**Product**
A food inspection cell: a hyperspectral camera finds foreign objects on a belt, and a delta robot removes them.

**Who needs it, and why**
Packers of nuts, dried fruit and cut vegetables still pick by hand, and miss film, wood and hair.

**Performance**
- Food lies in the middle 540 mm of the belt, up to 14 mm deep, and moves at up to 18 m/min.
- Spectral range 400 to 1,000 nm.
- Remove 60 objects a minute, each up to 35 mm long and 20 g.
- Robot payload 1 kg, including the pull of any lines to its tool.

**Fits into**
- The line's belts are 600 mm wide, with their tops 810 mm above the floor.
- Floor space 3.8 x 2.4 m, ceiling 2.7 m.
- Everything reaches the line through a door 1.4 m wide and 2.2 m high.
- Total mass under 1,100 kg.
- 230 V single phase, 4 kW. Air at 6 bar, up to 2,200 l/min.

**Environment and safety**
- Wiped down every shift; the discharge end is also rinsed.
- Belt drips and scrapings stay apart from good food.
- Openings to ISO 13857, electrics to IEC 60204-1.
- Guards at the belt's openings take 300 N from someone leaning on them.

**Volume and cost**
- 20 cells a year.
- Build cost under €90,000, with under €5,000 of dedicated tooling in total.

The designer's answer:

**What the belt asks of the robot**

At 18 m/min the food moves 300 mm/s. A working circle 600 mm across covers the 540 mm track, but at the track's edge its chord is only 2 x √(300² − 270²) = 262 mm, or 0.87 s. So the robot can't spend time carrying finds away.

A gripper would have to drop each find beyond the belt's edge: over 570 mm from the far side, and back, within one second. I choose suction instead: a hose takes the find to a collector, and the nozzle goes straight to the next object.

I allow 300 mm of side travel in 0.3 s, which takes 4 x 0.3 / 0.09 = 13 m/s². Payload, platform and half the rods come to about 3 kg, so the side force is 40 N.

**Three modules and one belt**

Scanner and robot in one housing would be about 2.2 m long and 1.6 m deep, too wide for the 1.4 m door either way. I split the row into a cabinet 1,156 mm wide, a glazed robot frame 1,060 mm wide and a small discharge unit. All roll on castors; the two large ones then stand on feet. The conveyor slides into the open robot frame on site and runs on through the cabinet.

Both large frames are welded from one section, 80 x 80 x 3 stainless 304 tube. It wipes clean, and one stock and one saw serve both. Skins are laser-cut, folded 304. At 20 cells a year with €5,000 for tooling, moulded covers and cast brackets are out.

**Seeing the full width**

A 38° lens 870 mm above the belt sees 2 x 870 x tan 19° = 599 mm, and 588 mm at the top of a 16 mm layer. For the same width a 30° lens would need 1,118 mm and raise the cabinet from 1,930 to about 2,180 mm, leaving 20 mm under the door.

Two rows of six 50 W halogen spots light the line. Each chain of three draws 150 / 24 = 6.25 A behind its own 10 A breaker. The trays draw out through a lidded opening in the rear cover. The camera's line is 860 mm ahead of the working circle, which gives the computer 2.9 s.

**Low openings instead of a light barrier**

ISO 13857 asks for 120 mm behind a slot of up to 20 mm, but 850 mm behind a taller one. A gate spreads the food to 16 mm, so 19 mm tunnels suffice. From their mouths to the nozzle's reach is 618 − 326 = 292 mm. Taller tunnels would have to be 558 mm longer at each end; with the same spacing round them, the row would be 4.5 m long.

Two upturned ribs stiffen each tunnel: 300 N in the middle of 657 mm bends it about 1 mm (FL³/48EI, I = 9,100 mm⁴). The robot frame's panes and doors are polycarbonate. Guard locks hold the clear doors until the robot stands.

**Arms, rods and drives**

The upper arms are 250 mm long and the rods 760 mm. The working field, 100 mm high, swings the shoulders from 39° up to 51° down. An aluminium block on each drive bracket stops the arm at 55°; without it, one arm driven alone would reach the glazing at about 68° down. At peak torque the arm presses on its block, 53 mm from the shoulder's axis, with 130 / 0.053 = 2,450 N. This force passes 14 mm beside the middle of the block's two M6 screws, which are 21 mm apart. To each screw's half of it, that adds 2,450 x 14 / 21 = 1,630 N across their row, so the outer one takes about 2,600 N, or 2,600 / 20 = 130 MPa in shear. The force also lies 20 mm off the bracket and tips the block, which pulls the same screw with about 2,900 N.

At the field's centre the 40 N side force puts 57 N into one pair of rods, which lean 28°: 57 x cos 28° x 0.25 = 12.6 N m. Weight adds about 3 N m, and the arm's and rotor's own inertia a little more. A 750 W servo through a 20:1 planetary reducer gives 45 N m rated and 130 N m peak. The field's edge needs more than the centre, so I keep this margin. The brake holds 3.2 x 20 = 64 N m.

Peak torque puts 130 / 0.25 = 520 N on the elbow. The reducer's front output bearing then sees 520 x 49 / 18 = 1,400 N. With the arm pressed on its block it sees 2,450 x 49 / 18 = 6,700 N, and the reducer bought must be rated for that. The arm, milled from 6061 with pockets on both sides, carries 520 x 207 / (26 x 5 x 64) = 13 MPa in its flanges beside the hub. The brackets are milled from plate too; 60 a year don't pay for a casting pattern.

A hard stop of these 3 kg from 4 m/s in 0.12 s pushes the frame with 100 N. Shared by four posts, that moves its top by about 0.1 mm, with the cross tubes' bending.

**Ball joints that come apart by hand**

Acetal cups sit on 16 mm stainless balls, held by springs. Two springs of 60 N at each end of a rod pair lie 70 mm from the balls, so they bend each rod with 120 x 70 = 8.4 N m. The 14 x 10 carbon tube takes that at 42 MPa. I estimate that a cup holds 530 N along the rod, against about 320 N at peak torque.

**Suction**

The nozzle's bore is 40 mm, which passes a 35 mm object. A compressed-air ring jet on the platform makes the suction, so no vacuum pump is needed. Its 0.25 mm gap round a 43.5 mm sleeve is 34 mm². At 3.8 bar that takes 34.4 x 4.8 x 11.2 = 1,850 l/min.

The hose is clipped to a rear rod. An acetal bridge across that rod pair stops the hose from rolling the rods.

**Belt and discharge**

A 0.25 kW worm gearmotor turns the 89 mm head drum at 70 rpm. Measured to the middle of the 1.5 mm belt, that is π x 0.0905 x 70 = 19.9 m/min. The belt slides on folded stainless beds, between crowned drums. The tail drum moves 25 mm each way for tension.

A scraper under the head drum drops its scrapings into a chute. A slide carries the good food past a divider. On the drum, the belt's face reaches 46 mm beyond the drum's axis. The slide starts 49 mm beyond it, because an upper end under the drum could catch a drip. The chute reaches 64 mm, so it lies under the slide's upper end too.

**Electrics and cables**

Drives, computer and supplies sit on one aluminium backplate behind key-locked doors, one of the ways that IEC 60204-1 allows. The robot's motor cables leave the cabinet under its roof, cross the robot frame in a tray and drop through a 130 mm hole in the robot's base. No cable crosses a moving robot joint.

**Assembly and service**

- Frames are welded first, then the cabinet's shell is screwed to its stand.
- The robot is built on a bench and hung on three M16 screws.
- The conveyor slides in before the side panes close the frame.
- The frame then rolls up to the cabinet, and the discharge unit docks last.
- The first belt goes on endless; a later one is drawn in open and spliced.

**Check against the brief**

- Track width: met; the camera sees 588 mm and the robot covers 600 mm.
- Food depth: met; the gate is set to 16 mm.
- Belt speed: met, 19.9 m/min.
- Belt width and height: met, 600 and 810 mm.
- Spectral range: met by the bought camera.
- 60 objects a minute: to be tested. Two objects at the same edge share 0.87 s.
- Object size: met in length, 35 mm through the 40 mm bore. An object thicker than 16 mm stays at the gate, and how it is noticed and cleared must be worked out. Lifting 20 g is to be tested.
- Payload 1 kg: to be tested at the field's edge; the torque suffices at its centre. The pull of the hose and air tube counts in this 1 kg, and has yet to be measured over the whole field.
- Floor space: met, 3.40 x 2.12 m with the belt's take-up out and the doors shut. Ceiling: met, 2.37 m to the signal tower's top.
- Door: met; the largest module is 1.22 m wide and 1.93 m high without its tower.
- Mass: estimated at 820 kg, to be weighed.
- Power: rated loads total 3.4 kW (servos 2.25, lamps 0.6, belt 0.25, control 0.3). With losses, 4 kW is to be measured.
- Air: 1,850 l/min by calculation, to be tested.
- ISO 13857: met at the belt's openings, 292 mm against 120. Even with the platform run against the pane, over 140 mm remain.
- IEC 60204-1: key-locked doors and a controlled stop are provided; the stop is to be tested.
- 300 N on the belt guards: met by calculation, 1 mm and 300 x 657 / 4 x 17.3 / 9,100 = 94 MPa, against a yield of 210 MPa.
- Cleaning: the ball joints run dry and unsealed, so their wear is to be tested. The chute slopes only 22.5°, and damp scrapings must be wiped off. Rinsing isn't shown to be safe for the gearmotor beside the head drum: it is specified without a protection class, and needs one that stands the water.
- Drips apart from food: provided for by the slide's place, 49 − 46 = 3 mm outside the belt, and by the divider, but not yet shown. The docking holes let the unit shift 1 mm each way, and welding tolerances come on top; they must be added up, or the docks slotted to set the gap. Food that leaves the belt late may fall in with the scrapings, so that loss is to be tested.
- Cost: not costed; prices must be added up against the €90,000, and any welding jigs against the €5,000. One tube section for both large frames, folded sheet and milled plate serve it, and nothing needs a mould or pattern.

One weakness can't stay. With the other two arms level, an arm at its stop leaves the platform over 90 mm from the doors; with both raised more than 30°, the platform can still strike them. Before release, the panes and the doors' 300 N locks must be shown to hold such a blow, and the stops an arm that meets them at full speed. At its motor's 3,000 rpm an arm turns at 15.7 rad/s, and near the doors it moves the platform 0.37 m per radian. That is 5.8 m/s, or 50 J from 3 kg, and the arm and rotor add their own. The motor then pushes on with up to 130 / 0.37 = 350 N. That proof is still missing, and the locks can't give it: each door has only one, and 350 N near the door's free edge beats its 300 N. Stronger locks are needed, or further stops that keep the platform off the doors. Only the controller keeps the nozzle off the belt; that too needs a stop, or a sum showing that belt and bed bear the blow.

design.py (build123d, millimetres) builds the pieces and their assembly, and ends with product, the parts list, where each made piece names the folder of its shop programs. Part 1 of 6:

FILE: design.py
"""Food inspection cell: a hyperspectral scanning cabinet, a glazed frame with a suction delta robot, a belt conveyor through both, and a discharge unit.

x runs with the belt from the robot's centre, y back from the front faces, z up from the floor.
"""

import math

from build123d import *


# Welded frames
TUBE, TUBE_WALL, TUBE_R = 80, 3, 5
BASE_Z = 90  # underside of the sills
FOOT_PLATE_L, FOOT_PLATE_W, FOOT_PLATE_T = 230, 100, 16
FOOT_IN, CASTOR_IN = 55, 175  # from the plate's outer end
FOOT_D, FOOT_THREAD, FOOT_TOP = 80, 16, 112
LOW_CASTOR = dict(wheel=50, tread=30, height=72, plate=70, holes=54, trail=18)
TALL_CASTOR = dict(wheel=75, tread=25, height=100, plate=70, holes=54, trail=30)
CASTOR_T = 3
CLEAR = {3: 3.4, 4: 4.5, 5: 5.5, 6: 6.6, 8: 9, 16: 17.5}  # ISO 273, medium
BUSH = {4: (7, 9.5, 3.8), 5: (8.4, 11, 4.4), 6: (9.7, 12.5, 5.7)}  # serrated rivet bushes for sheet: hole, body and height
RIVET_NUT = {5: (7, 5, 12), 6: (9, 6, 15)}  # blind rivet nuts for tube: hole, and the depths at which the thread starts and ends

# Scanning cabinet; its pieces count x from its middle
CAB_X, CAB_W, CAB_D, CAB_TOP = -1160, 1156, 1600, 1930
STAND_TOP = 595
STAND_CROSS_Y = (180, 990)
SKIN, LIP = 2, 30  # sheet, and the width of its return flanges
EDGE_BREAK, EDGE_SHORTEST = 0.3, 20  # the chamfer on the sawn ends of tubes and the cut edges of panels; it is drawn on edges longer than this
DOOR_DEEP, DOOR_GAP = 30, 4
FLAP_TOP = 927
FLOOR_SCREW_Y = (150, 800, 1450)
COVER_T, COVER_SCREW_Z = 1.5, (660, 1060, 1460, 1860)
CHAMBER_FAN_X, CHAMBER_FAN_Z = 418, (760, 1780)  # in the rear cover: the low pair blows in, the high pair out
SERVICE_Z, SERVICE_SIZE, SERVICE_LAP = 1165, (660, 470), 24  # the way in to the lamps
LENS_WAY = (400, 300)  # in the left wall, level with the lens and 552 from it; the camera's screws face it
SHELF_Z, SHELF_LOW, BAY_Y = 950, 905, 240  # floor of the electrical bay, the edge of its flange, and its back wall
GASKET_FOOT, GASKET_REACH, GASKET_LIP, GASKET_PRESS = 7, 8, 1, 0.2  # the doors' lip seals; the free lip stands 3 past the rim, and is drawn as the shut door bends it onto the cabinet
PORT_Y, PORT_Z = (-400, 430), (670, 900)  # the conveyor's way through the walls
CURTAIN_T, CURTAIN_Z, CURTAIN_STRIP, CURTAIN_BAR = 2, (855, 930), 50, (20, 3)  # it keeps daylight out over the infeed tunnel
LAYER_H, GATE_SET, GATE_LIP = 16, 2, 15  # the gate at the way in spreads the food to this layer, and can be set so far each way: all that passes it clears the tunnels
MULLION_W, MULLION_T, MULLION_HEAD = 50, 6, 96
HINGE = dict(length=60, leaf=28, t=2.5, r=5, screw=5, out=18, pitch=36, opens=100)
SMALL_HINGE = dict(length=40, leaf=20, t=2, r=3.5, screw=4, out=13, pitch=24, opens=100)
FLAP_HINGE = dict(length=60, leaf=28, t=3, r=7, screw=5, out=18, pitch=36)  # no stop of its own; the high knuckle lets the screw heads pass
FLAP_OPENS = round(180 + 2 * math.degrees(math.atan(FLAP_HINGE["r"] / (FLAP_TOP - STAND_TOP - SKIN))), 2)  # the open flap hangs down, its edge on the stand's posts
FLAP_SWITCH_AT, FLAP_SWITCH_D, FLAP_SWITCH_L, MAGNET, MAGNET_GAP = (560, 880), 12, 40, (20, 14), 3  # in the right wall's lip
GLAND_Y, GLAND_D, GLAND_NECK = 150, 12, 9  # the switch's lead goes up through the shelf here
DOOR_HINGE_Z, FLAP_HINGE_X = (1038, 1618, 1825), (-466, 0, 466)
VENT_X, VENT_Z, VENT_SIZE, VENT_CUT, VENT_SCREW = (-418, -165, 165, 418), 1675, 150, 124, 68
LATCH_X, LATCH_Z, LATCH_SIZE, LATCH_PIVOT = 52, 1434, (62, 116), 38
LATCH_LEVER, LATCH_POCKET = 22, (25, 90)  # the lever lies by the door's edge, with a black finger pocket beside it
LATCH_TOP, LATCH_HUB, LATCH_PLAY = 18, (15, -12), 0.1  # the lever's face; its hub, across and down to, holds the key cylinder
KEY_PLUG, KEY_COLLAR, KEY_SLOT, KEY_PIN, KEY_TURN = (10, -3), (12, 1.5), (2, 7, 18), (3, 2), 180  # half a turn of the key draws the bolt by an eccentric pin
LATCH_BOLT, LATCH_THROW = (13, 6), 3  # long and square; thrown, it stands in a window of the barrel
PULL_X, PULL_Z, PULL_SIZE, PULL_CUT, PULL_SCREW = 340, 864, (116, 54), (92, 36), 52
LOCK_Z, BARREL_D = 830, 19
SCREEN_AT, SCREEN_SIZE, SCREEN_CUT, SCREEN_SCREW = (290, 1309), (222, 150), (192, 130), (104, 60)
PANEL_AT, PANEL_SIZE, PANEL_T, PANEL_SCREW = (269, 1085), (490, 138), 1.5, (232, 56)
BUTTON_X0, BUTTON_PITCH, STOP_X, BUTTON_D, BUTTON_HOLE = 58, 58, 474, 22, 22.3  # IEC 60947-5-1, 22 mm
TOWER_AT, TOWER_D, TOWER_POLE, TOWER_BODY, TOWER_LENS = (-388, 150), 50, 240, 64, 45
ISOLATOR_AT, INLET_AT, INLET_SCREW = (130, 1220), (185, 1010), 28  # y and z on the left wall
TRUNK_Z, ENTRY_Y, ENTRY_PITCH, ENTRY_T = 1912, 960, 15, 12  # the cable run under the roof
TRUNK_D = (6, 9, 6, 9, 6, 9, 4, 4, 9)  # its cables, front to back: the three motors, guard locks, valve and gearmotor
RUNG_W, RUNG_T, RUNG_FOOT, RUNG_Y = 25, 3, 19, range(390, 1400, 230)  # the cables under the roof are tied to these rungs
SADDLE, POST_SADDLE_X, POST_SADDLE_Z, WALL_SADDLE_Z = (20, 25, 5), 492, (450, 800, 1150, 1500, 1800), (915, 1350, 1800)  # and upright cables to these saddles
SLOT_X, SLOT_SIZE = (-290, 290), (380, 20)  # cable slots in the partition

# Optics
HANGER_T, HANGER_SPAN, HANGER_W, HANGER_NECK, HANGER_Z, HANGER_KNEE = 3, 620, 500, 200, 960, 1130
HANGER_TIES = 180  # the pitch of the holes for cable ties
RIB, RIB_WALL, RIB_R, RIB_X = 30, 2, 4, 70  # two tubes under the roof carry the hangers
BRIDGE_Z, BRIDGE_T = (1730, 1870), 3
CAMERA_SIZE, LENS_Z, LENS_L, CAMERA_SCREW = (72, 86, 150), 1680, 55, (30, 35)
LAMP_X, LAMP_Z, LAMP_TILT = 170, 1040, 36
LAMP_W, LAMP_BACK, LAMP_FRONT, LAMP_LIP, LAMP_T, LAMP_END_T = 110, 45, 40, 14, 2, 6
LAMP_SCREW, LAMP_OPENING = (40, 38), (104, 28)  # the row of screws in a lamp's end; the width and the top of the opening that its tray slides through
SPOT_D, SPOT_Z, SPOT_PITCH, SPOT_COUNT, HOLDER_D, NIPPLE_D = 50, (-32, 4), 100, 6, 24, 10  # MR16 lamps in GU5.3 holders, IEC 60061
TRAY_W, TRAY_T, TRAY_Z, TRAY_TAB = 102, 1.5, 12, 40
LAMP_PLUG_AT, LAMP_PLUG_D = (90, 1180), 20
GLASS_W, GLASS_T, GLASS_GAP = 100, 5, 0.4  # the window is bedded in silicone in one lamp end, and slides in the other
LAMP_FAN, LAMP_FAN_Y, LAMP_FAN_SCREW = 60, 150, 25

# Electrical bay
PLATE_W, PLATE_Z, PLATE_T, PLATE_BOSS = 1020, (975, 1885), 6, (30, 15)
PLATE_Y = BAY_Y - PLATE_BOSS[1] - PLATE_T
DRIVE_X, INVERTER_X, COMPUTER_X, TOP_ROW_Z = (60, 258, 326), -50, -240, 1750  # the plugs of the drives stand between the doors' fans
DUCT_Z, DUCT_L, DUCT_SIZE, DUCT_PITCH = (1580, 1320, 1060), 900, (50, 60), 20
DIN_Z, DIN_X, DIN_L = (1450, 1190), -100, 720  # EN 60715, 35 x 7.5
BOARD_AT, BOARD_SIZE, BOARD_T, BOARD_IN, BOARD_STANDOFF = (360, 1450), (120, 80), 1.6, 5, 10
BOARD_R, BOARD_PLUG_IN, BOARD_PLUGS = 3, 7, dict(encoder=-40, loads=(-20, 0, 20, 40), supply=-42, pulses=-20, inputs=20)
FILTER_AT, FILTER_LEAD_X = (380, 1190), 20
ISOLATOR_SIZE, ISOLATOR_LEAD_Z = (50, 60, 56), -30
SHROUD_L, SHROUD_WALL, SHROUD_WAY = 18, 1.5, 9.5  # clip-on shrouds over the mains terminals; their cable ways pass no finger (IP2X, IEC 60529)
EARTH_AT = (-470, 995)
DOOR_STUD_AT, WALL_STUD_AT, STRAP_AT, STUD_FLANGE = (468, 1420), (130, 1100), (1240, 1000), 2  # earth studs: x and z on the doors, y and z on the walls
# width, height and depth of what is screwed to the backplate, and of what clips on its rails with its x and row
DRIVE_SIZE, INVERTER_SIZE, COMPUTER_SIZE, FILTER_SIZE = (56, 160, 140), (72, 160, 130), (280, 210, 100), (60, 110, 50)
DIN_UNITS = {"Control supply": ((70, 130, 125), -420, 0), "Lamp supply": ((110, 125, 140), -315, 0), "Camera supply": ((40, 90, 100), -220, 0),
             "Motion controller": ((170, 100, 90), -80, 0), "Safety relay": ((45, 100, 114), 120, 0), "Contactor": ((45, 86, 92), (172, 220), 0),
             "Lamp breaker": ((18, 86, 74), (20, 40, 60, 80), 0), "Breaker": ((36, 86, 74), (-420, -380, -340), 1), "Drive breaker": ((36, 86, 74), -300, 1),
             "Lamp contactor": ((18, 86, 74), -260, 1), "Branch breaker": ((36, 90, 98), -200, 1), "Terminal row": ((380, 56, 76), 20, 1)}

# Robot frame
FRAME_W, FRAME_D, FRAME_TOP, EXTENSION_D = 1060, 1140, 1900, 2080
LINE_Y = FRAME_D / 2  # the middle of the belt and of the robot
ROOF_BEAM_X, ROOF_TIE_Y, FLOOR_RAIL_Y = 170, 650, 980
SUPPORT_Z = STAND_TOP + SKIN  # what the conveyor's brackets stand on
MOUNT_SIZE, MOUNT_T, MOUNT_R, MOUNT_THREAD, CABLE_HOLE = (430, 520), 15, 120, 16, 130
PANE_T, PANE_LAP, PANE_SCREW_IN, PANE_SCREW_PITCH = 6, 30, 15, 500
PANE_SPLIT, SPLIT_SCREW_Z, NOTCH_PLAY = 700, 350, 2  # the side panes part under the conveyor, and lift off it
ROOF_SCREW_X, CABLE_TRAY, CABLE_TRAY_X, CABLE_TRAY_SCREW_X = (-375, -125, 125, 375), (200, 25, 1.5), (-566, 440), 330
STILE_X, STILE_W, STILE_T = 413, 45, 6
LEAF_T, LEAF_STILE_T, LEAF_STILE_Y, LEAF_THREAD, LEAF_SCREW_PITCH = 10, 12, 2, 7.5, 300
PIVOT_BASE, PIVOT_BOSS, PIVOT_SHOE, LEAF_GAP, LEAF_OPENS = (60, 6), (18, 14), (6, 36), 3, 161  # a leaf opens until it meets its post
LEAF_PLAY, SHIM_PLAY = 4, 0.2  # room at the upper pivots for the welded frame's scatter, and what their shims leave of it
CATCH_X, CATCH_SIZE, STRIKE_T, ACTUATOR_T = 85, (60, 22, 26), 1, 5
# The belt enters and leaves through slots under 20 high, which pass only fingers, 120 deep (ISO 13857, table 4). From their mouths it is 292 to the nozzle's working reach,
# and over 140 to the nearest moving piece with the platform run against the pane, so the guard counts on no stopping time and no software limit
TUNNEL_X, TUNNEL_H, TUNNEL_T, TUNNEL_RIB, TUNNEL_LOW, TUNNEL_SCREW_X = (539, 618), 19, 2, 22, 750, (552, 582)

# Conveyor; its pieces count y from the middle of the belt
BELT_W, BELT_T, DRUM_D, DRUM_WALL, DRUM_L, DRUM_Z = 600, 1.5, 89, 3, 636, 764
DRUM_FACE = DRUM_L - 6  # 30 wider than the belt, which needs that room to track
HEAD_X, TAIL_X, SPLICE_X = 1005, -1790, 385
RAIL_IN, RAIL_T, RAIL_Z, RAIL_X = 325, 6, (708, 806), (-1640, 945)
SIDE_T = 8  # the splice, head and tail plates on the rails
RAIL_OUT = RAIL_IN + RAIL_T
SIDE_OUT = RAIL_OUT + SIDE_T
CROWN, CROWN_FLAT = 0.4, 300  # the drums fall by this toward their ends, which keeps the belt in the middle
ROW_Z = (738, 790)  # the two rows of screws in the rails
BED_T, BED_LIP, BED_PITCH = 2, 30, (SPLICE_X - RAIL_X[0]) / 2  # two long beds, then the short one
BED_SCREW_X = (*(x - k * BED_PITCH for k in (1, 0) for x in (-420, 300)), 500, 810)
TIE_D, TIE_Z, TIE_X, LEVER_X, KNOB_X = 20, 735, (-1400, -850), -364, 760
TRESTLE_X, TRESTLE_Y, TRESTLE_LOW, LEG_PLATE = 640, 415, 210, (90, 10)
BRACKET_X = (-1300, TRESTLE_X)
BRACKET_W, BRACKET_T, BRACKET_FOOT, BRACKET_TOP, BRACKET_SCREW = 80, 4, 38, 802, (22, 750, 28)
SPLICE_L, SPLICE_PITCH = 130, 90
HEAD_PLATE_X, HEAD_PLATE_LOW, HEAD_SCREW_X, NOSE_L = 845, 684, (865, 920), 42
TAIL_PLATE_H, TAIL_SHOULDER, TAIL_TONGUE, TAIL_SCREW_X, TAKE_UP = 92, 125, (335, 40), (-1590, -1500), 50
GUIDE_BUSH, GUIDE_PLAY = (12, 22, 2), 0.3  # the tail plates slide on these bushes: body, flange and its thickness
JACK_BAR, JACK_X, JACK_Y, JACK_Z, JACK_L, JACK_SEAT = 20, (55, 175), 371, 730, 160, 4  # block and stop, from the tail drum; the screws' heads lie outside the cabinet
NIP_T, NIP_REACH, NIP_SCREW = 12, (58, 120), (-34, 15, 25)  # guards beside the drums, 19 from the belt's edges
NIP_GAP, FILLER_T, FILLER_CLEAR, FILLER_TIP = 4, 20, 3, 30  # inside the belt's loop, the short bed's tongue and two fillers close the in-running nips to this gap
SHAFT_D, AXLE_D, END_T, END_SEAT, FLANGE_BOLTS, FLANGE_T = 20, 25, 20, 83.5, 71, 11
JOURNAL_END, GEAR_Y, GEAR_W, ENCODER_Y, ENCODER_BORE = 371, 385, 78, 383, 12
TORQUE_CIRCLE, TETHER = 75, 38
GEAR_HUB, GEAR_NECK = (60, 22), 10  # the mill takes no shaft of this length for a keyway, so a clamping hub drives it (70 N m)
TORQUE_BUSH, TETHER_LEAF = (26, 12, 12), (0.5, 6)  # the rubber bush, its steel core and its length; the encoder's spring leaf and its crank
SCRAPER_BAR, SCRAPER_Z, BLADE_T, BLADE_SCREW_Y = 20, 697, 4, (-240, 0, 240)
END_THREAD, BLADE_THREAD = 18, 10  # depths of the threads in the ends of bars, and behind the blade
REFERENCE_SIZE, REFERENCE_Y, PEG_X, PEG = (700, 40, 10), 90, 325, (20, 16)  # the white reference, and the pegs that it is kept on

# Delta robot; a leg counts x outward from the robot's axis
LEG_ANGLES = (90, 210, 330)
SHOULDER_R, SHOULDER_Z, ARM_L, ROD_L, PLATFORM_R, PAIR = 170, 1620, 250, 760, 65, 120
ARM_UP, ARM_DOWN, RATIO = 40, 55, 20
ARM_STOP, ARM_STOP_SCREW = (-36, 56, 74), (-28, -7, 65)  # the block that an arm meets at ARM_DOWN, from the shoulder: inner end, top and underside; both screws, and how far down they are
ROD_LEAN = math.degrees(math.asin((SHOULDER_R + ARM_L - PLATFORM_R) / ROD_L))
PLATFORM_Z = SHOULDER_Z - ROD_L * math.cos(math.radians(ROD_LEAN))
BASE_T, BASE_TIP, BASE_TIP_Y, BASE_GRIP, COUNTERBORE = 25, 258, (-62, 30), 16, 15
BASE_UNDER = FRAME_TOP - TUBE - MOUNT_T - BASE_T
CHEEK_X, CHEEK_Y, CHEEK_T, CHEEK_LOW = (100, 240), -30, 20, 1545  # the drive bracket
CHEEK_SCREW_X, CHEEK_DOWEL_X, TIE_SCREW_X = (135, 170, 205), (115, 225), (110, 130)
TIE_FLATS, TIE_T, TIE_HOLE = 284, 8, 140
ARM_T, HUB_D, ELBOW_D, ARM_RIM, ARM_WEB, HUB_FLOOR, HUB_SEAT = 26, 76, 36, 5, 5, 11, 3
ARM_WAIST, ARM_SCALLOP, ARM_POCKET_END = (180, 12), 120, 205  # a scallop under the arm clears the inner spring
OUTPUT_D, OUTPUT_CIRCLE, DOWEL_D = 63, 50, 6  # ISO 9409-1-50-7-M6
DOWEL_L, DOWEL_DEEP, DOWEL_SLIP, STUD_HOLE = 16, 10, 6.05, 17  # a dowel is pressed into one piece and slips into the other
DIAMOND_SHANK, DIAMOND_HEAD, DIAMOND_PRESS = 5, 8, 0.02  # a diamond pin (shank r6), pressed into the bare arm on the bench; it slips into the reducer's H7 hole, whose bearings take no blow
DIAMOND_D, DIAMOND_LAND, DIAMOND_WAIST = 5.99, 1.8, 4.4  # its g6 head is relieved toward the pilot, so it only clocks the arm
DIAMOND_COLLAR, DIAMOND_SEAT, ARM_DOWEL_DEEP = (8, 1.5), (8.5, 1.6), 6  # its collar is shut in between the arm's counterbore and the reducer's flange
NOSE_D, REDUCER_FLANGE, REDUCER_CIRCLE, REDUCER_SEAT, REDUCER_L = 90, (118, 7), 109, 30, 115
MOTOR_SQ, MOTOR_PILOT, MOTOR_CIRCLE, MOTOR_SHAFT, MOTOR_FLANGE, MOTOR_L, MOTOR_CAP = 80, 70, 90, (19, 35), 8, 120, 33
BAR_L, BAR_D, BAR_SEAT, BAR_COLLAR = 80, 18, 20, (24, 3)
BALL_D, STUD_NECK, STUD_COLLAR, STUD_FLATS, STUD_THREAD = 16, 8, (14, 4), 12, (8, 14)
STUD_L, STUD_RELIEF, STUD_FILLET = (PAIR - BAR_L) / 2, (6.2, 3), 1.5
STUD_TIP = STUD_L + BALL_D / 2 - 1  # the ball ends in a flat
CUP_D, CUP_FACE, CUP_BACK, BALL_PLAY, PUSH_THREAD = 19, 1, 10, 0.075, 5  # pressing the cup in closes its play to 0.03
# The cup's sphere runs to CUP_SHORT degrees from the ball's equator, and a short lead-in follows. The springs press it on with 110 N once the rods have flexed, so it holds 530 N along a rod
# at the working field's greatest skew, without friction; peak torque puts about 320 N there
CUP_SHORT, CUP_MOUTH = 10, 30
SOCKET_D, SOCKET_RELIEF, SOCKET_L, SPIGOT_L, ROD_D, ROD_BORE, GLUE_GAP = 30, 19, 80, 30, 14, 10, 0.1  # the rods' wall bears the springs' bending, 8 N m
PIN_S, PIN_D, PIN_L, SPRING_Y, SPRING_D, SPRING_WIRE = 70, 5, 44, 13, 10, 1.6
PIN_GROOVE, SPRING_COILS, SPRING_FREE = (3.6, 2), 42, 89  # each spring pulls with 60 N
ROD_BRIDGE_T, ROD_BRIDGE_END, ROD_BRIDGE_IN, ROD_BRIDGE_FORK = 3, 8, 6, 11  # its walls; its ends, its floor and the middle of its forks' round ends, from the pins
ROD_BRIDGE_PLAY, ROD_BRIDGE_SLOT = 0.1, 4  # the slot runs this far past the second pin's middle, so the springs alone press the cups
PLATFORM_T, PLATFORM_BAR = 16, (12, 9)  # inside and outside the line of the balls
VENTURI_D, VENTURI_L, VENTURI_PILOT, VENTURI_BORE, PLENUM_D, PLENUM_ROOF, JET_GAP = 88, 40, 56, 44, 60, 10, 0.25
NOZZLE_D, NOZZLE_BORE, NOZZLE_FLANGE, NOZZLE_L, NOZZLE_SPIGOT, NOZZLE_CIRCLE = 52, 40, 4, 100, 10, 75
AIR_ANGLE, AIR_Z, AIR_R, AIR_THREAD, AIR_SPOT, AIR_FLAT = 150, -28, 72, 16, 20, 1.5  # the air port under the platform
AIR_TUBE, AIR_SOCKET = 12, 19  # tube 12 x 9, and how far it goes into its elbow
SEAL_CORD, SEAL_GROOVE = 2, (56.8, 3)
CUP_PRESS, SLIP = 0.09, 0.04  # on a shaft's diameter

# Suction line: 2 inch sanitary tube, ISO 2037
PIPE_D, PIPE_WALL, PIPE_R, PIPE_LEGS = 51, 2, 80, (100, 120)
HOSE_D, HOSE_SPIGOT, CUFF_GRIP, CUFF_L = 60, 50, 35, 75
PIPE_X, PIPE_Y, PIPE_Z, PIPE_SLOPE, PIPE_FLANGE = 330, 1050, 650, 30, (100, 6, 38)  # the elbow behind the conveyor; its leg rises toward the hose
AIR_WAY_X = -120  # the air tube's hole in the rear pane
CLIP_S, CLIP_OUT, CLIP_W, CLIP_TILT = 450, 52, 16, 15  # the hose's crest is clipped to a rear rod, this far up it and outside it, and falls to the rear
# The hose's slack lies in a bow over the platform's cuff and in a belly behind the belt. From cuff to clip it is 535 long, and the shoulders' ranges ask for 518;
# from clip to elbow it is 825, and the working field asks for 720
HOSE_BOW, HOSE_BELLY = (55, 20, 230), (-45, 1095, 1080)
CAN_Y, CAN_D, CAN_WALL, CAN_H, CAN_RING, CAN_PLATE = 1760, 220, 2, 340, (270, 246), 8  # the collector
GASKET_T, LID_T, LID_PIPE, LID_FILTER, AIR_SET_Y, AIR_SET_W = 2, 3, 62, -42, -210, 144
AIR_SET_BODY, AIR_SET_Z = (110, 54, 56), 150

# Discharge unit
END_X, END_Y = (742, 1534), (190, 910)
END_TUBE, END_TUBE_WALL, END_TUBE_R, END_PAD = 30, 2, 4, (130, 100, 8)
END_BASE = TALL_CASTOR["height"] + END_PAD[2]
DECK_Z = END_BASE + END_TUBE + SKIN
BOX_X1, BOX_TOP = 1223, 672
DIVIDER_X, DIVIDER_TOP = 1195, 470  # the box's right wall stands back under the slide's lip
HATCH_X, HATCH_Z, HATCH_GAP, HATCH_HINGE_Z, HANDLE_AT, HANDLE_L = (770, 1035), (415, 638), 1.5, (448, 598), (786, 520), 56
HATCH_LOCK_X, HATCH_STOP_SIZE = 822, (16, 120, 6)
CHUTE_X, CHUTE_Z, CHUTE_SLOPE, CHUTE_WALL, CHUTE_T, CHUTE_OPEN = (768, 1071), 164, 22.5, 80, 1.5, (142, 405)  # its walls pass under the slide
HOOD_X, HOOD_Z, HOOD_R, HOOD_HEEL, HOOD_T = (1127, 1473), (491, 899), 135, 100, 1.5
WINDOW_X, WINDOW_Z = (1089, 1200), (512, 642)
SLIDE_FROM, SLIDE_TO = (1054, 642), (1215, 481)  # it starts 3 outside the belt on the head drum and over the chute, and ends past the divider
DOCK_D, DOCK_Y, DOCK_LUG = 25, (420, 720), (40, 6)

X, Y, Z = Vector(1, 0, 0), Vector(0, 1, 0), Vector(0, 0, 1)
SIDES = (-1, 1)


# ---------------------------------------------------------------- Places

def at(point, z=Z, x=None):
    """A place at a point, with its own z and x axes."""
    return Location(Plane(origin=point, z_dir=z, x_dir=x or (Y if abs(z.X) > 0.9 else X)))


def lying(middle, along, inward=None):
    """The place of a tube: its x runs along it, and its mitres close toward inward."""
    return at(middle, along.cross(inward or (X if abs(along.Z) > 0.9 else Z)), along)


def local(place, others):
    return [place.inverse() * other for other in others]


def each(places, *offsets):
    return [place * offset for place in places for offset in offsets]


def corners(x, y, z=0):
    return [Pos(i * x, j * y, z) for i in SIDES for j in SIDES]


def circle_of(diameter, angles, z=0):
    return [Rot(0, 0, angle) * Pos(diameter / 2, 0, z) for angle in angles]


def ring(x, width, depth, z0, z1):
    """The tubes of a mitred front ring and of the rear ring, which is the front one turned round: heads, sills, posts."""
    y, middle = TUBE / 2, (z0 + z1) / 2
    turned = Pos(x, depth / 2) * Rot(0, 0, 180) * Pos(-x, -depth / 2)
    front = [[lying((x, y, z1 - y), X, -Z)], [lying((x, y, z0 + y), X, Z)], [lying((x + s * (width / 2 - y), y, middle), -s * Z, -s * X) for s in SIDES]]
    return [tubes + [turned * tube for tube in tubes] for tubes in front]


def on_door(x, z, y=0):
    return at((CAB_X + x, y, z), -Y)


def on_rails(points, out, sides=SIDES):
    return [at((x, LINE_Y + s * out, z), s * Y) for s in sides for x, z in points]


def hinge_screws(hinges, side, size):
    return each(hinges, *[Pos(side * size["out"], s * size["pitch"] / 2, size["t"]) for s in SIDES])


def under(screws, grip):
    """The places on the face that these screws clamp grip onto."""
    return each(screws, Pos(0, 0, -grip))


def behind(screws, grip, t=SKIN):
    """The places of the rivet bushes on the back of a sheet."""
    return each(under(screws, grip + t), FLIP)


def both_ends(place, size):
    """The top and the bottom of a unit; their y points away from it."""
    return [place * Rot(0, 0, angle) * Pos(0, size[1] / 2) for angle in (0, 180)]


def castor_screws(castors, size):
    return each(castors, *[corner * FLIP for corner in corners(size["holes"] / 2, size["holes"] / 2, -CASTOR_T)])


FLIP = Rot(180, 0, 0)
HALF = TUBE / 2
SILL_Z, SILL_TOP, HEAD_UNDER = BASE_Z + HALF, BASE_Z + TUBE, FRAME_TOP - TUBE
STAND_SIDE, FRAME_SIDE = CAB_W / 2 - HALF, FRAME_W / 2 - HALF

# Stand and robot frame
STAND_HEADS, STAND_SILLS, STAND_POSTS = ring(CAB_X, CAB_W, CAB_D, BASE_Z, STAND_TOP)
STAND_SIDE_RAILS = [lying((CAB_X + s * STAND_SIDE, CAB_D / 2, SILL_Z), Y) for s in SIDES]
STAND_BEARERS = [lying((CAB_X + s * STAND_SIDE, CAB_D / 2, STAND_TOP - HALF), Y) for s in SIDES]
CONVEYOR_BEARER = lying((BRACKET_X[0], CAB_D / 2, STAND_TOP - HALF), Y)
STAND_CROSS_RAILS = [lying((CAB_X, y, SILL_Z), X) for y in STAND_CROSS_Y]
STAND_PROPS = [lying((CAB_X + s * STAND_SIDE, STAND_CROSS_Y[1], (BASE_Z + STAND_TOP) / 2), Z) for s in SIDES]
FRAME_HEADS, FRAME_SILLS, FRAME_POSTS = ring(0, FRAME_W, FRAME_D, BASE_Z, FRAME_TOP)
FRAME_SIDE_RAILS = [lying((s * FRAME_SIDE, LINE_Y, z), Y) for z in (SILL_Z, STAND_TOP - HALF, FRAME_TOP - HALF) for s in SIDES]
ROOF_BEAMS = [lying((s * ROOF_BEAM_X, LINE_Y, FRAME_TOP - HALF), Y) for s in SIDES]
ROOF_TIES = [lying((s * (ROOF_BEAM_X + FRAME_SIDE) / 2, ROOF_TIE_Y, FRAME_TOP - HALF), X) for s in SIDES]
FLOOR_RAIL = lying((0, FLOOR_RAIL_Y, SILL_Z), X)
EXTENSION_RAILS = [lying((s * FRAME_SIDE, (FRAME_D + EXTENSION_D - TUBE) / 2, SILL_Z), Y) for s in SIDES]
EXTENSION_END = lying((0, EXTENSION_D - HALF, SILL_Z), X)
END_CAPS = [at((s * FRAME_W / 2, EXTENSION_D - HALF, SILL_Z), s * X) for s in SIDES]
MOUNT = Pos(0, LINE_Y, HEAD_UNDER - MOUNT_T)
LINK_L = -FRAME_W / 2 - CAB_X - CAB_W / 2
LINKS = [at((-FRAME_W / 2, y, SILL_Z - DOCK_D / 2), -X) for y in DOCK_Y]
LINK_SCREWS = each(LINKS, Pos(0, 0, LINK_L + TUBE_WALL))
FOOT_Z = BASE_Z - FOOT_PLATE_T
STAND_FOOT_PLATES = [at((CAB_X + s * CAB_W / 2, y, FOOT_Z), Z, -s * X) for y in (FOOT_PLATE_W / 2, CAB_D - FOOT_PLATE_W / 2) for s in SIDES]
FRAME_FOOT_PLATES = [at((s * (FRAME_W - FOOT_PLATE_W) / 2, y, FOOT_Z), Z, way) for y, way in ((0, Y), (FRAME_D, -Y), (EXTENSION_D, -Y)) for s in SIDES]
FOOT_PLATES = STAND_FOOT_PLATES + FRAME_FOOT_PLATES
LEG_FEET = [Pos(TRESTLE_X, LINE_Y + s * TRESTLE_Y, FOOT_Z) for s in SIDES]
FEET = each(FOOT_PLATES, Pos(FOOT_IN, 0, -FOOT_Z)) + each(LEG_FEET, Pos(0, 0, -FOOT_Z))
FOOT_WAYS = each(FEET, Pos(0, 0, FOOT_TOP))
CASTORS = each(FOOT_PLATES, Pos(CASTOR_IN, 0, 0))
CASTORS[1] *= Rot(0, 0, 180)
CASTOR_SCREWS = castor_screws(CASTORS, LOW_CASTOR)

# Cabinet
CABINET = Pos(CAB_X, 0, 0)
WALL_X, CEILING = CAB_W / 2, CAB_TOP - SKIN
DOOR_LOW = FLAP_TOP + DOOR_GAP
DOOR_SIZE = (WALL_X - DOOR_GAP, CAB_TOP - DOOR_LOW)
FLAP_SIZE = (CAB_W, FLAP_TOP - STAND_TOP - 1)
DOORS = [on_door(s * (WALL_X + DOOR_GAP) / 2, (DOOR_LOW + CAB_TOP) / 2) for s in SIDES]
DOOR_SEAL_Z = (SHELF_Z, CAB_TOP - LIP)
FLAP = on_door(0, FLAP_TOP - FLAP_SIZE[1] / 2)
HINGES = [at((CAB_X + s * WALL_X, DOOR_DEEP, z), s * X, -Y) for s in SIDES for z in DOOR_HINGE_Z]
FLAP_HINGES = [at((CAB_X + x, 0, STAND_TOP), -Y, Z) for x in FLAP_HINGE_X]
HINGE_FIXED_SCREWS, HINGE_DOOR_SCREWS = (hinge_screws(HINGES, side, HINGE) + hinge_screws(FLAP_HINGES, side, FLAP_HINGE) for side in SIDES)
FLAP_SWITCH, MAGNET_STUD = on_door(*FLAP_SWITCH_AT, DOOR_DEEP), on_door(*FLAP_SWITCH_AT, SKIN) * FLIP
FLAP_SWITCH_OUT = DOOR_DEEP - SKIN - STUD_FLANGE - MAGNET[1] - MAGNET_GAP
SHELF_GLAND = Pos(CAB_X + FLAP_SWITCH_AT[0], GLAND_Y, SHELF_Z)
FLOOR_SCREWS = [Pos(CAB_X + s * STAND_SIDE, y, SUPPORT_Z) for s in SIDES for y in FLOOR_SCREW_Y]
REAR_COVER = at((CAB_X, CAB_D, (SUPPORT_Z + CAB_TOP) / 2), Y)
COVER_SCREWS = [at((CAB_X + s * (WALL_X - LIP / 2 - SKIN), CAB_D + COVER_T, z), Y) for s in SIDES for z in COVER_SCREW_Z]
MULLION_SCREWS = [on_door(s * (MULLION_HEAD / 2 - 10), CAB_TOP - LIP * 0.6, DOOR_DEEP) for s in SIDES] + [Pos(CAB_X + s * MULLION_W * 0.3, DOOR_DEEP + LIP, SHELF_Z + MULLION_T) for s in SIDES]
DOOR_NUTS, SHELF_NUTS = behind(HINGE_DOOR_SCREWS[:12], HINGE["t"]) + behind(HINGE_DOOR_SCREWS[12:], FLAP_HINGE["t"]), behind(MULLION_SCREWS[2:], MULLION_T)
WALL_NUTS, COVER_NUTS = behind(HINGE_FIXED_SCREWS[:12], HINGE["t"]), behind(COVER_SCREWS, COVER_T)
CURTAINS = [at((CAB_X + s * WALL_X, LINE_Y, CURTAIN_Z[1] - CURTAIN_BAR[0] / 2), s * X, s * Y) for s in SIDES]
CURTAIN_SCREWS = each(CURTAINS, *[Pos(k * BELT_W * 0.45, 0, CURTAIN_T + CURTAIN_BAR[1]) for k in (-1, 0, 1)])
CHAMBER_FANS = [at((CAB_X + s * CHAMBER_FAN_X, CAB_D + COVER_T, z), Y) for z in CHAMBER_FAN_Z for s in SIDES]
CHAMBER_FAN_SCREWS = each(CHAMBER_FANS, *[corner * FLIP for corner in corners(VENT_SCREW, VENT_SCREW, -COVER_T)])
SERVICE_LID = at((CAB_X, CAB_D + COVER_T, SERVICE_Z), Y)
SERVICE_SCREWS = each([SERVICE_LID], *[Pos(i * (SERVICE_SIZE[0] + SERVICE_LAP) / 2, j * (SERVICE_SIZE[1] + SERVICE_LAP) / 2, COVER_T) for i in (-1, 0, 1) for j in SIDES])
SERVICE_NUTS = behind(SERVICE_SCREWS, COVER_T, COVER_T)
LENS_LID = at((CAB_X - WALL_X, LINE_Y, LENS_Z + LENS_L / 2), -X)
LENS_KNOBS = each([LENS_LID], *corners(*((size + SERVICE_LAP) / 2 for size in LENS_WAY), COVER_T))
LENS_NUTS = behind(LENS_KNOBS, COVER_T)
REFERENCE = Pos(CAB_X, REFERENCE_Y, SUPPORT_Z)
PEGS = each([REFERENCE], *[Pos(s * PEG_X, 0) for s in SIDES])
VENTS = [on_door(x, VENT_Z) for x in VENT_X]
VENT_SCREWS = each(VENTS, *[corner * FLIP for corner in corners(VENT_SCREW, VENT_SCREW, -SKIN)])
LATCHES = [on_door(s * LATCH_X, LATCH_Z - s * LATCH_PIVOT) * Rot(0, 0, 90 + 90 * s) for s in SIDES]  # the right one is the left one, upside down
LATCH_BOLTS = each(LATCHES, Pos(LATCH_THROW / 2, 0))
LATCH_SCREWS = each(LATCHES, *[Pos(0, y, -SKIN) * FLIP for y in (-LATCH_PIVOT, -2 * LATCH_PIVOT)])
PULLS = [on_door(s * PULL_X, PULL_Z) for s in SIDES]
PULL_SCREWS = each(PULLS, *[Pos(s * PULL_SCREW, 0, -SKIN) * FLIP for s in SIDES])
LOCK = on_door(0, LOCK_Z)
SCREEN = on_door(*SCREEN_AT)
SCREEN_SCREWS = each([SCREEN], *[corner * FLIP for corner in corners(*SCREEN_SCREW, -SKIN)])
PANEL = on_door(*PANEL_AT)
PANEL_SCREWS = each([PANEL], *[Pos(i * PANEL_SCREW[0], j * PANEL_SCREW[1], PANEL_T) for i in (-1, 0, 1) for j in SIDES])
BUTTONS = [on_door(x, PANEL_AT[1], -PANEL_T) for x in [BUTTON_X0 + k * BUTTON_PITCH for k in range(7)] + [STOP_X]]
TOWER = Pos(CAB_X + TOWER_AT[0], TOWER_AT[1], CAB_TOP)
ISOLATOR, INLET = (at((CAB_X - WALL_X, *yz), -X, -Y) for yz in (ISOLATOR_AT, INLET_AT))
ISOLATOR_SHROUDS = both_ends(ISOLATOR, ISOLATOR_SIZE)
INLET_SCREWS = each([INLET], *corners(INLET_SCREW, INLET_SCREW, 6))
ENTRY = at((CAB_X + WALL_X, ENTRY_Y, TRUNK_Z), X, Y)
ENTRY_L = len(TRUNK_D) * ENTRY_PITCH
ENTRY_WAYS = [(way + 0.5) * ENTRY_PITCH - ENTRY_L / 2 for way in range(len(TRUNK_D))]
ENTRY_HOLES = [Pos(s * (ENTRY_L / 2 + 10), 0, ENTRY_T) for s in SIDES]
ENTRY_SCREWS = each([ENTRY], *ENTRY_HOLES)
FITTING_NUTS = behind(INLET_SCREWS, 6) + behind(CURTAIN_SCREWS, CURTAIN_T + CURTAIN_BAR[1]) + behind(ENTRY_SCREWS, ENTRY_T)
SLOTS = [on_door(x, TRUNK_Z, BAY_Y) for x in SLOT_X]
RUNG_L, CABLE_BED = WALL_X - SKIN - RIB_X - RIB / 2, TRUNK_Z - max(TRUNK_D) / 2
RUNGS = [at((CAB_X + s * (WALL_X - SKIN), y, CABLE_BED - RUNG_T), Z, -s * X) for s in SIDES for y in RUNG_Y]
WALL_SADDLES = [at((CAB_X - WALL_X + SKIN, LINE_Y + ENCODER_Y + 20, z), X) for z in WALL_SADDLE_Z]
COVER_SADDLES = [at((CAB_X - CHAMBER_FAN_X, CAB_D, z), -Y) for z in WALL_SADDLE_Z[:2]] + [at((CAB_X, CAB_D, z), -Y, Z) for z in CHAMBER_FAN_Z]
POST_SADDLES = [at((s * POST_SADDLE_X, FRAME_D, z), Y) for s in SIDES for z in POST_SADDLE_Z]

# Optics
HANGERS = [at((CAB_X, LINE_Y + s * HANGER_SPAN / 2, 0), Z, -s * X) for s in SIDES]
HANGER_TOP, RIB_L = CEILING - RIB, CAB_D - BAY_Y - 4 * SKIN
RIBS = [lying((CAB_X + s * RIB_X, BAY_Y + SKIN + RIB_L / 2, CEILING - RIB / 2), Y) for s in SIDES]
HANGER_SCREWS = each(HANGERS, *[Pos(s * RIB_X, LIP * 0.7, HANGER_TOP - HANGER_T) * FLIP for s in SIDES])
BRIDGE = at((CAB_X - CAMERA_SIZE[0] / 2, LINE_Y, sum(BRIDGE_Z) / 2), Z, -X)
BRIDGE_SCREWS = [at((BRIDGE.position.X - LIP * 0.8, LINE_Y + s * (HANGER_SPAN / 2 + HANGER_T), z), s * Y) for s in SIDES for z in (BRIDGE_Z[0] + 20, BRIDGE_Z[1] - 20)]
CAMERA = Pos(CAB_X, LINE_Y, LENS_Z + LENS_L + CAMERA_SIZE[2] / 2)
CAMERA_SCREWS = each([CAMERA], *[at((-CAMERA_SIZE[0] / 2 - BRIDGE_T, i * CAMERA_SCREW[0], j * CAMERA_SCREW[1]), -X) for i in SIDES for j in SIDES])
LAMPS = [Pos(CAB_X + s * LAMP_X, LINE_Y, LAMP_Z) * Rot(0, s * LAMP_TILT, 0) for s in SIDES]
LAMP_L = HANGER_SPAN - 2 * LAMP_END_T
LAMP_ENDS = each(LAMPS, *[at((0, s * LAMP_L / 2, 0), s * Y, -s * X) for s in SIDES])
LAMP_SCREWS = each(LAMP_ENDS, *[Pos(s * LAMP_SCREW[0], LAMP_SCREW[1], LAMP_END_T + HANGER_T) for s in SIDES])
HANGER_OUT, GLASS_SILL = HANGER_SPAN / 2 + HANGER_T, -LAMP_FRONT - GLASS_GAP - GLASS_T
TRAY_KNOBS = each(LAMP_ENDS[1::2], Pos(0, LAMP_SCREW[1], LAMP_END_T + HANGER_T + TRAY_T))
SPOT_Y = [(k - (SPOT_COUNT - 1) / 2) * SPOT_PITCH for k in range(SPOT_COUNT)]
SPOTS = each(LAMPS, *[Pos(0, y) for y in SPOT_Y])
LAMP_PLUGS = [at((CAB_X + s * LAMP_PLUG_AT[0], LINE_Y + HANGER_OUT, LAMP_PLUG_AT[1]), Y) for s in SIDES]
CUT_OUTS = each(LAMPS, Pos(0, 0, LAMP_BACK))
LAMP_FANS = each(LAMPS, *[Pos(0, s * LAMP_FAN_Y, LAMP_BACK) for s in SIDES])
LAMP_FAN_SCREWS = each(LAMP_FANS, *[Pos(s * LAMP_FAN_SCREW, s * LAMP_FAN_SCREW, 15) for s in SIDES])
LAMP_NUTS = [nut for k, cut_out in enumerate(CUT_OUTS) for nut in behind(LAMP_FAN_SCREWS[4 * k:4 * k + 4], 15, LAMP_T) + behind([cut_out], 0, LAMP_T)]


# Electrical bay
def on_plate(x, z, out=0):
    return on_door(x, z, PLATE_Y - out)


def lug_screws(places, size):
    return each(places, *[Pos(0, s * (size[1] / 2 + 8), 3) for s in SIDES])


BACKPLATE = on_plate(0, sum(PLATE_Z) / 2)
PLATE_SCREWS = [on_plate(s * (PLATE_W / 2 - 15), z) for s in SIDES for z in (PLATE_Z[0] + 80, sum(PLATE_Z) / 2, PLATE_Z[1] - 15)]
PLATE_BOSSES = each(PLATE_SCREWS, Pos(0, 0, -PLATE_T - PLATE_BOSS[1]))
DRIVES = [on_plate(x, TOP_ROW_Z) for x in DRIVE_X]
INVERTER, COMPUTER, LINE_FILTER = on_plate(INVERTER_X, TOP_ROW_Z), on_plate(COMPUTER_X, TOP_ROW_Z), on_plate(*FILTER_AT)
FILTER_SHROUDS = both_ends(LINE_FILTER, FILTER_SIZE)
UNIT_SCREWS = lug_screws(DRIVES, DRIVE_SIZE) + lug_screws([INVERTER], INVERTER_SIZE) + lug_screws([COMPUTER], COMPUTER_SIZE) + lug_screws([LINE_FILTER], FILTER_SIZE)
DUCTS, DIN_RAILS = [on_plate(0, z) for z in DUCT_Z], [on_plate(DIN_X, z) for z in DIN_Z]
DUCT_SCREWS = each(DUCTS, *[Pos(s * (DUCT_L / 2 - 60), 0, 2) for s in SIDES])
DIN_SCREWS = each(DIN_RAILS, *[Pos(k * (DIN_L / 2 - 20), 0, 1) for k in (-1, 0, 1)])
DIN_PLACES = {name: [on_plate(x, DIN_Z[row]) for x in (xs if isinstance(xs, tuple) else [xs])] for name, (_, xs, row) in DIN_UNITS.items()}
BOARD = on_plate(*BOARD_AT, BOARD_STANDOFF)
BOARD_HOLES = corners(BOARD_SIZE[0] / 2 - BOARD_IN, BOARD_SIZE[1] / 2 - BOARD_IN)
STANDOFFS = each([on_plate(*BOARD_AT)], *BOARD_HOLES)
EARTH_TERMINAL, EARTH_SCREW = on_plate(*EARTH_AT, 1), on_plate(*EARTH_AT, 1.6)
EARTH_STUDS = [on_door(s * DOOR_STUD_AT[0], DOOR_STUD_AT[1], SKIN) * FLIP for s in SIDES]
EARTH_STUDS += [at((CAB_X - WALL_X + SKIN, *WALL_STUD_AT), X), at((CAB_X + WALL_X, *STRAP_AT), X), at((-FRAME_SIDE - 15, FRAME_D, STRAP_AT[1]), Y, -X)]
STUD_TERMINALS = each(EARTH_STUDS, Pos(0, 0, STUD_FLANGE + 1))

# Glazing
MID_Z = (BASE_Z + FRAME_TOP) / 2
PANE_SCREW_Z = [MID_Z + k * PANE_SCREW_PITCH for k in (-1.5, -0.5, 0.5, 1.5)]
SIDE_PANES = [at((x, LINE_Y, 0), X, Y) for x in (-FRAME_W / 2 - PANE_T, FRAME_W / 2)]
REAR_PANE, ROOF_PANE = at((0, FRAME_D, MID_Z), Y, -X), Pos(0, LINE_Y, FRAME_TOP)
PANE_W, PANE_D, PANE_SCREW_Y = FRAME_W - 2 * (TUBE - PANE_LAP), FRAME_D - 2 * (TUBE - PANE_LAP), (TUBE - PANE_SCREW_IN, FRAME_D - TUBE + PANE_SCREW_IN)

SIDE_PANE_SCREWS = [at((s * (FRAME_W / 2 + PANE_T), y, z), s * X) for s in SIDES for y in PANE_SCREW_Y for z in (*PANE_SCREW_Z, MID_Z - SPLIT_SCREW_Z, MID_Z + SPLIT_SCREW_Z)]
REAR_PANE_SCREWS = [at((s * (FRAME_W / 2 - TUBE + PANE_SCREW_IN), FRAME_D + PANE_T, z), Y) for s in SIDES for z in PANE_SCREW_Z]
ROOF_PANE_SCREWS = [Pos(x, y, FRAME_TOP + PANE_T) for y in PANE_SCREW_Y for x in ROOF_SCREW_X]
PANE_SCREWS = SIDE_PANE_SCREWS + REAR_PANE_SCREWS + ROOF_PANE_SCREWS
TRAY_FLOOR, ROOF_ENTRY = Pos(0, ENTRY_Y, FRAME_TOP + PANE_T), at((0, ENTRY_Y, FRAME_TOP), -Z, Y)
ROOF_ENTRY_SCREWS = each([ROOF_ENTRY], *ENTRY_HOLES)
CABLE_TRAY_SCREWS = each([ROOF_ENTRY], *corners(ENTRY_HOLES[1].position.X, CABLE_TRAY_SCREW_X))
CABLE_TRAY_NUTS = behind(ROOF_ENTRY_SCREWS, ENTRY_T + PANE_T, CABLE_TRAY[2]) + behind(CABLE_TRAY_SCREWS, PANE_T, CABLE_TRAY[2])
LEAF_LOW = PIVOT_BASE[1] + PIVOT_SHOE[0] + 0.5
PIVOT_TOP, STILE_LOW = PIVOT_BASE[1] + PIVOT_BOSS[1], LEAF_LOW + PIVOT_BOSS[1]
LEAF_H, STILE_H = (HEAD_UNDER - SILL_TOP - 2 * low - LEAF_PLAY for low in (LEAF_LOW, STILE_LOW))
PIVOT_Y = LEAF_STILE_Y + LEAF_STILE_T
STILES = [at((s * STILE_X, PIVOT_Y, MID_Z - LEAF_PLAY / 2), -Y, s * X) for s in SIDES]
REAR_STILES = [at((s * STILE_X, FRAME_D, MID_Z), -Y) for s in SIDES]
STILE_HOLES = [Pos(0, k * PANE_SCREW_PITCH * 0.8, 0) for k in (-1, 0, 1)]
LEAF_HOLES = [Pos(0, k * LEAF_SCREW_PITCH, 0) for k in range(-2, 3)]
SHOE_HOLES = [Pos(i * 12, j * (STILE_H / 2 - 20), 0) for j in SIDES for i in SIDES]
STILE_SCREWS = each(REAR_STILES, *[hole * Pos(0, 0, -PANE_T) * FLIP for hole in STILE_HOLES + SHOE_HOLES])
LEAF_SCREWS = each(STILES, *[hole * Pos(0, 0, -LEAF_T) * FLIP for hole in LEAF_HOLES])
SHOE_SCREWS = each(STILES, *[hole * Pos(0, 0, -LEAF_T - 4) * FLIP for hole in SHOE_HOLES])
PIVOTS = [at((s * STILE_X, PIVOT_Y, z), up * Z, up * X) for s in SIDES for z, up in ((SILL_TOP, 1), (HEAD_UNDER, -1))]
PIVOT_SCREWS = each(PIVOTS, *[Pos(s * 20, 42, PIVOT_BASE[1]) for s in SIDES])
CATCHES = [at((s * CATCH_X, PIVOT_Y + LEAF_T + t, z), up * Z, up * X) for s in SIDES for z, up, t in ((SILL_TOP, 1, STRIKE_T), (HEAD_UNDER, -1, ACTUATOR_T))]
SHOES, STRIKES = ([place * Pos(0, 0, k % 2 * LEAF_PLAY) for k, place in enumerate(places)] for places in (PIVOTS, CATCHES))
CATCH_SCREWS = each(CATCHES, *[Pos(s * 20, CATCH_SIZE[1] + 12, 6) for s in SIDES])

# Conveyor
CONVEYOR = Pos(0, LINE_Y, 0)
RAILS = [at((0, LINE_Y + y, 0), -Y) for y in (-RAIL_IN, RAIL_OUT)]
SIDE_PLATES = each(RAILS[:1], Pos(0, 0, RAIL_T)) + each(RAILS[1:], Pos(0, 0, -SIDE_T))
TAIL_PLATES = [at((TAIL_X, LINE_Y + s * RAIL_OUT, DRUM_Z), s * Y, X) for s in SIDES]
BED_TOP = DRUM_Z + DRUM_D / 2
BELT_TOP = BED_TOP + BELT_T
TUNNEL_TOP, TUNNELS = BELT_TOP + TUNNEL_H, each([CONVEYOR], Rot(0, 0, 180), Pos())
TUNNEL_SCREWS = [screw for s in SIDES for screw in on_rails([(s * x, DRUM_Z) for x in TUNNEL_SCREW_X], RAIL_OUT + TUNNEL_T)]
BED_SCREWS = on_rails([(x, ROW_Z[1]) for x in BED_SCREW_X], RAIL_OUT)
BED_NUTS, LONG_BEDS = behind(BED_SCREWS, RAIL_T), each([CONVEYOR], Pos(), Pos(BED_PITCH, 0))
TIES = [at((x, LINE_Y - RAIL_IN, TIE_Z), Y) for x in (*TIE_X, LEVER_X, KNOB_X)]
TIE_ENDS = [FLIP, Pos(0, 0, 2 * RAIL_IN)]
TIE_SCREWS = on_rails([(x, TIE_Z) for x in TIE_X], RAIL_OUT) + on_rails([(x, TIE_Z) for x in (LEVER_X, KNOB_X)], RAIL_OUT, [1])
LEVER, KNOB = on_rails([(x, TIE_Z) for x in (LEVER_X, KNOB_X)], RAIL_OUT, [-1])
SPLICE_SCREWS = on_rails([(SPLICE_X + s * SPLICE_PITCH / 2, z) for s in SIDES for z in ROW_Z], SIDE_OUT)
*HEAD_SCREWS, TORQUE_POST = on_rails([(x, z) for x in HEAD_SCREW_X for z in ROW_Z], SIDE_OUT)
TAIL_BUSHES = on_rails([(x, DRUM_Z) for x in TAIL_SCREW_X], RAIL_OUT)
TAIL_SCREWS = each(TAIL_BUSHES, Pos(0, 0, SIDE_T + GUIDE_PLAY + GUIDE_BUSH[2]))
JACK_BLOCKS, JACK_STOPS = (on_rails([(TAIL_X + x, JACK_Z)], out) for x, out in zip(JACK_X, (SIDE_OUT, RAIL_OUT)))
JACK_MOUTH, JACK_CUP = at((-JACK_BAR / 2, 0, JACK_Y - RAIL_OUT), -X), JACK_SEAT - 0.6
JACK_SCREWS = [at((TAIL_X + JACK_X[1] - JACK_BAR / 2 + JACK_SEAT - JACK_L, LINE_Y + s * JACK_Y, JACK_Z), -X, Z) for s in SIDES]
JACK_NUTS = [at((TAIL_X + JACK_X[0] - JACK_BAR / 2, LINE_Y + s * JACK_Y, JACK_Z), -X, Z) for s in SIDES]
NIP_GUARDS = [at((x, LINE_Y + s * RAIL_OUT, DRUM_Z), -s * Y, inward) for x, inward in ((HEAD_X, -X), (TAIL_X, X)) for s in SIDES]
NIP_HOLES = [[Pos(NIP_SCREW[0], 0), *(Pos(reach - NIP_SCREW[1], s * NIP_SCREW[2]) for s in SIDES)] for reach in NIP_REACH]
NIP_SCREWS = [guard * hole * Pos(0, 0, -SIDE_T) * FLIP for k, guard in enumerate(NIP_GUARDS) for hole in NIP_HOLES[k // 2]]
FILLERS, FILLER_SCREWS = each(NIP_GUARDS[2:], Pos(0, 0, NIP_T)), NIP_SCREWS[7:9] + NIP_SCREWS[10:]
DRUMS = [at((x, LINE_Y, DRUM_Z), Y) for x in (HEAD_X, TAIL_X)]
DRUM_ENDS = [at((x, LINE_Y + s * DRUM_L / 2, DRUM_Z), s * Y, Z) for x in (HEAD_X, TAIL_X) for s in SIDES]
BEARINGS = each(DRUM_ENDS, Pos(0, 0, SIDE_OUT - DRUM_L / 2))
BEARING_SCREWS = each(BEARINGS, *[Pos(s * FLANGE_BOLTS / 2, 0, FLANGE_T) for s in SIDES])
GEARMOTOR = at((HEAD_X, LINE_Y + GEAR_Y, DRUM_Z), Y, Z)
ENCODER = at((TAIL_X, LINE_Y + ENCODER_Y, DRUM_Z), Y, Z)
GEAR_END = GEAR_W + GEAR_NECK + GEAR_HUB[1]
GEAR_CLAMP = at((18.5, 8, GEAR_END - GEAR_HUB[1] / 2), Y)  # across the slit of the gearmotor's hub
GRUBS = each(BEARINGS, at((SHAFT_D / 2 + 5, 0, 26), X)) + [GEARMOTOR * at((0, SHAFT_D / 2 + 5, GEAR_W + 5), Y), ENCODER * at((ENCODER_BORE / 2 + 5, 0, -5.5), X)]
TORQUE_ARM = GEARMOTOR * Pos(0, 0, -RAIL_T)
TORQUE_SCREWS = each([TORQUE_ARM], *[hole * FLIP for hole in circle_of(TORQUE_CIRCLE, (45, 135, 225, 315))])
TORQUE_GAP = GEAR_Y - SIDE_OUT - TORQUE_BUSH[2]
TORQUE_EYE = TORQUE_POST * Pos(0, 0, TORQUE_GAP)
TETHER_POST = at((TAIL_X + TETHER, LINE_Y + SIDE_OUT, DRUM_Z), Y)
TETHER_GAP = ENCODER_Y - SIDE_OUT - TETHER_LEAF[1]
SCRAPER = Pos(HEAD_X - SCRAPER_BAR / 2 - BLADE_T / 2, LINE_Y, SCRAPER_Z)
SCRAPER_SCREWS = on_rails([(SCRAPER.position.X, SCRAPER_Z)], SIDE_OUT)
SCRAPER_ENDS, BLADE_MOUTHS = [at((0, s * RAIL_OUT, 0), s * Y) for s in SIDES], [at((SCRAPER_BAR / 2, y, 0), X) for y in BLADE_SCREW_Y]
BLADE = at((HEAD_X - BLADE_T / 2, LINE_Y, SCRAPER_Z), X, Y)
BLADE_SCREWS = each([BLADE], *[Pos(y, 0, BLADE_T) for y in BLADE_SCREW_Y])
BRACKETS = [at((x, LINE_Y + s * RAIL_OUT, SUPPORT_Z), Z, s * X) for x in BRACKET_X for s in SIDES]
BRACKET_FOOT_SCREWS = each(BRACKETS, *[Pos(s * BRACKET_SCREW[0], BRACKET_SCREW[2], BRACKET_T) for s in SIDES])
BRACKET_RAIL_SCREWS = each(BRACKETS, *[at((s * BRACKET_SCREW[0], BRACKET_T, BRACKET_SCREW[1] - SUPPORT_Z), Y) for s in SIDES])
TRESTLE_LEGS = [lying((TRESTLE_X, LINE_Y + s * TRESTLE_Y, (BASE_Z + SUPPORT_Z) / 2), Z) for s in SIDES]
TRESTLE_BEAMS = [lying((TRESTLE_X, LINE_Y, z), Y) for z in (SUPPORT_Z - HALF, TRESTLE_LOW)]
LEG_CAPS = each(LEG_FEET, Pos(0, 0, SUPPORT_Z - FOOT_Z))

# Delta robot
ROBOT = Pos(0, LINE_Y, 0)
LEGS = [ROBOT * Rot(0, 0, angle) for angle in LEG_ANGLES]
ROBOT_BASE = ROBOT * Pos(0, 0, BASE_UNDER)
MOUNT_SCREWS = each(LEGS, Rot(0, 0, 180) * Pos(MOUNT_R, 0, HEAD_UNDER))
SHOULDERS = each(LEGS, at((SHOULDER_R, HUB_SEAT - ARM_T / 2, SHOULDER_Z), Y))
CHEEKS = each(SHOULDERS, Pos(0, 0, -REDUCER_SEAT))
CHEEK_SCREWS = each(LEGS, *[Pos(x, CHEEK_Y, BASE_UNDER + BASE_GRIP) for x in CHEEK_SCREW_X])
CHEEK_DOWELS = each(LEGS, *[Pos(x, CHEEK_Y, BASE_UNDER - DOWEL_DEEP) for x in CHEEK_DOWEL_X])
TIE_PLATE = ROBOT * Pos(0, 0, CHEEK_LOW - TIE_T)
TIE_PLATE_SCREWS = each(LEGS, *[at((x, CHEEK_Y, CHEEK_LOW - TIE_T), -Z) for x in TIE_SCREW_X])
CHEEK_THREADS = [(local(CHEEKS[0], each(CHEEK_SCREWS[:3], Pos(0, 0, -BASE_GRIP))), 8, 18), (local(CHEEKS[0], each(TIE_PLATE_SCREWS[:2], Pos(0, 0, -TIE_T))), 6, 14)]
DOWEL_MOUTHS = local(CHEEKS[0], each(CHEEK_DOWELS[:2], Pos(0, 0, DOWEL_DEEP)))
REDUCER_HOLES = circle_of(REDUCER_CIRCLE, [22.5 + 45 * k for k in range(8)])
REDUCER_SCREWS = each(CHEEKS, *[hole * Pos(0, 0, -REDUCER_FLANGE[1]) * FLIP for hole in REDUCER_HOLES])
MOTORS = each(SHOULDERS, Pos(0, 0, -REDUCER_L))
MOTOR_HOLES = circle_of(MOTOR_CIRCLE, (45, 135, 225, 315))
MOTOR_SCREWS = each(MOTORS, *[hole * Pos(0, 0, -MOTOR_FLANGE) * FLIP for hole in MOTOR_HOLES])
HUB_SCREW = at((13.5, 4, -99), Y)  # across the slit of the reducer's clamping hub
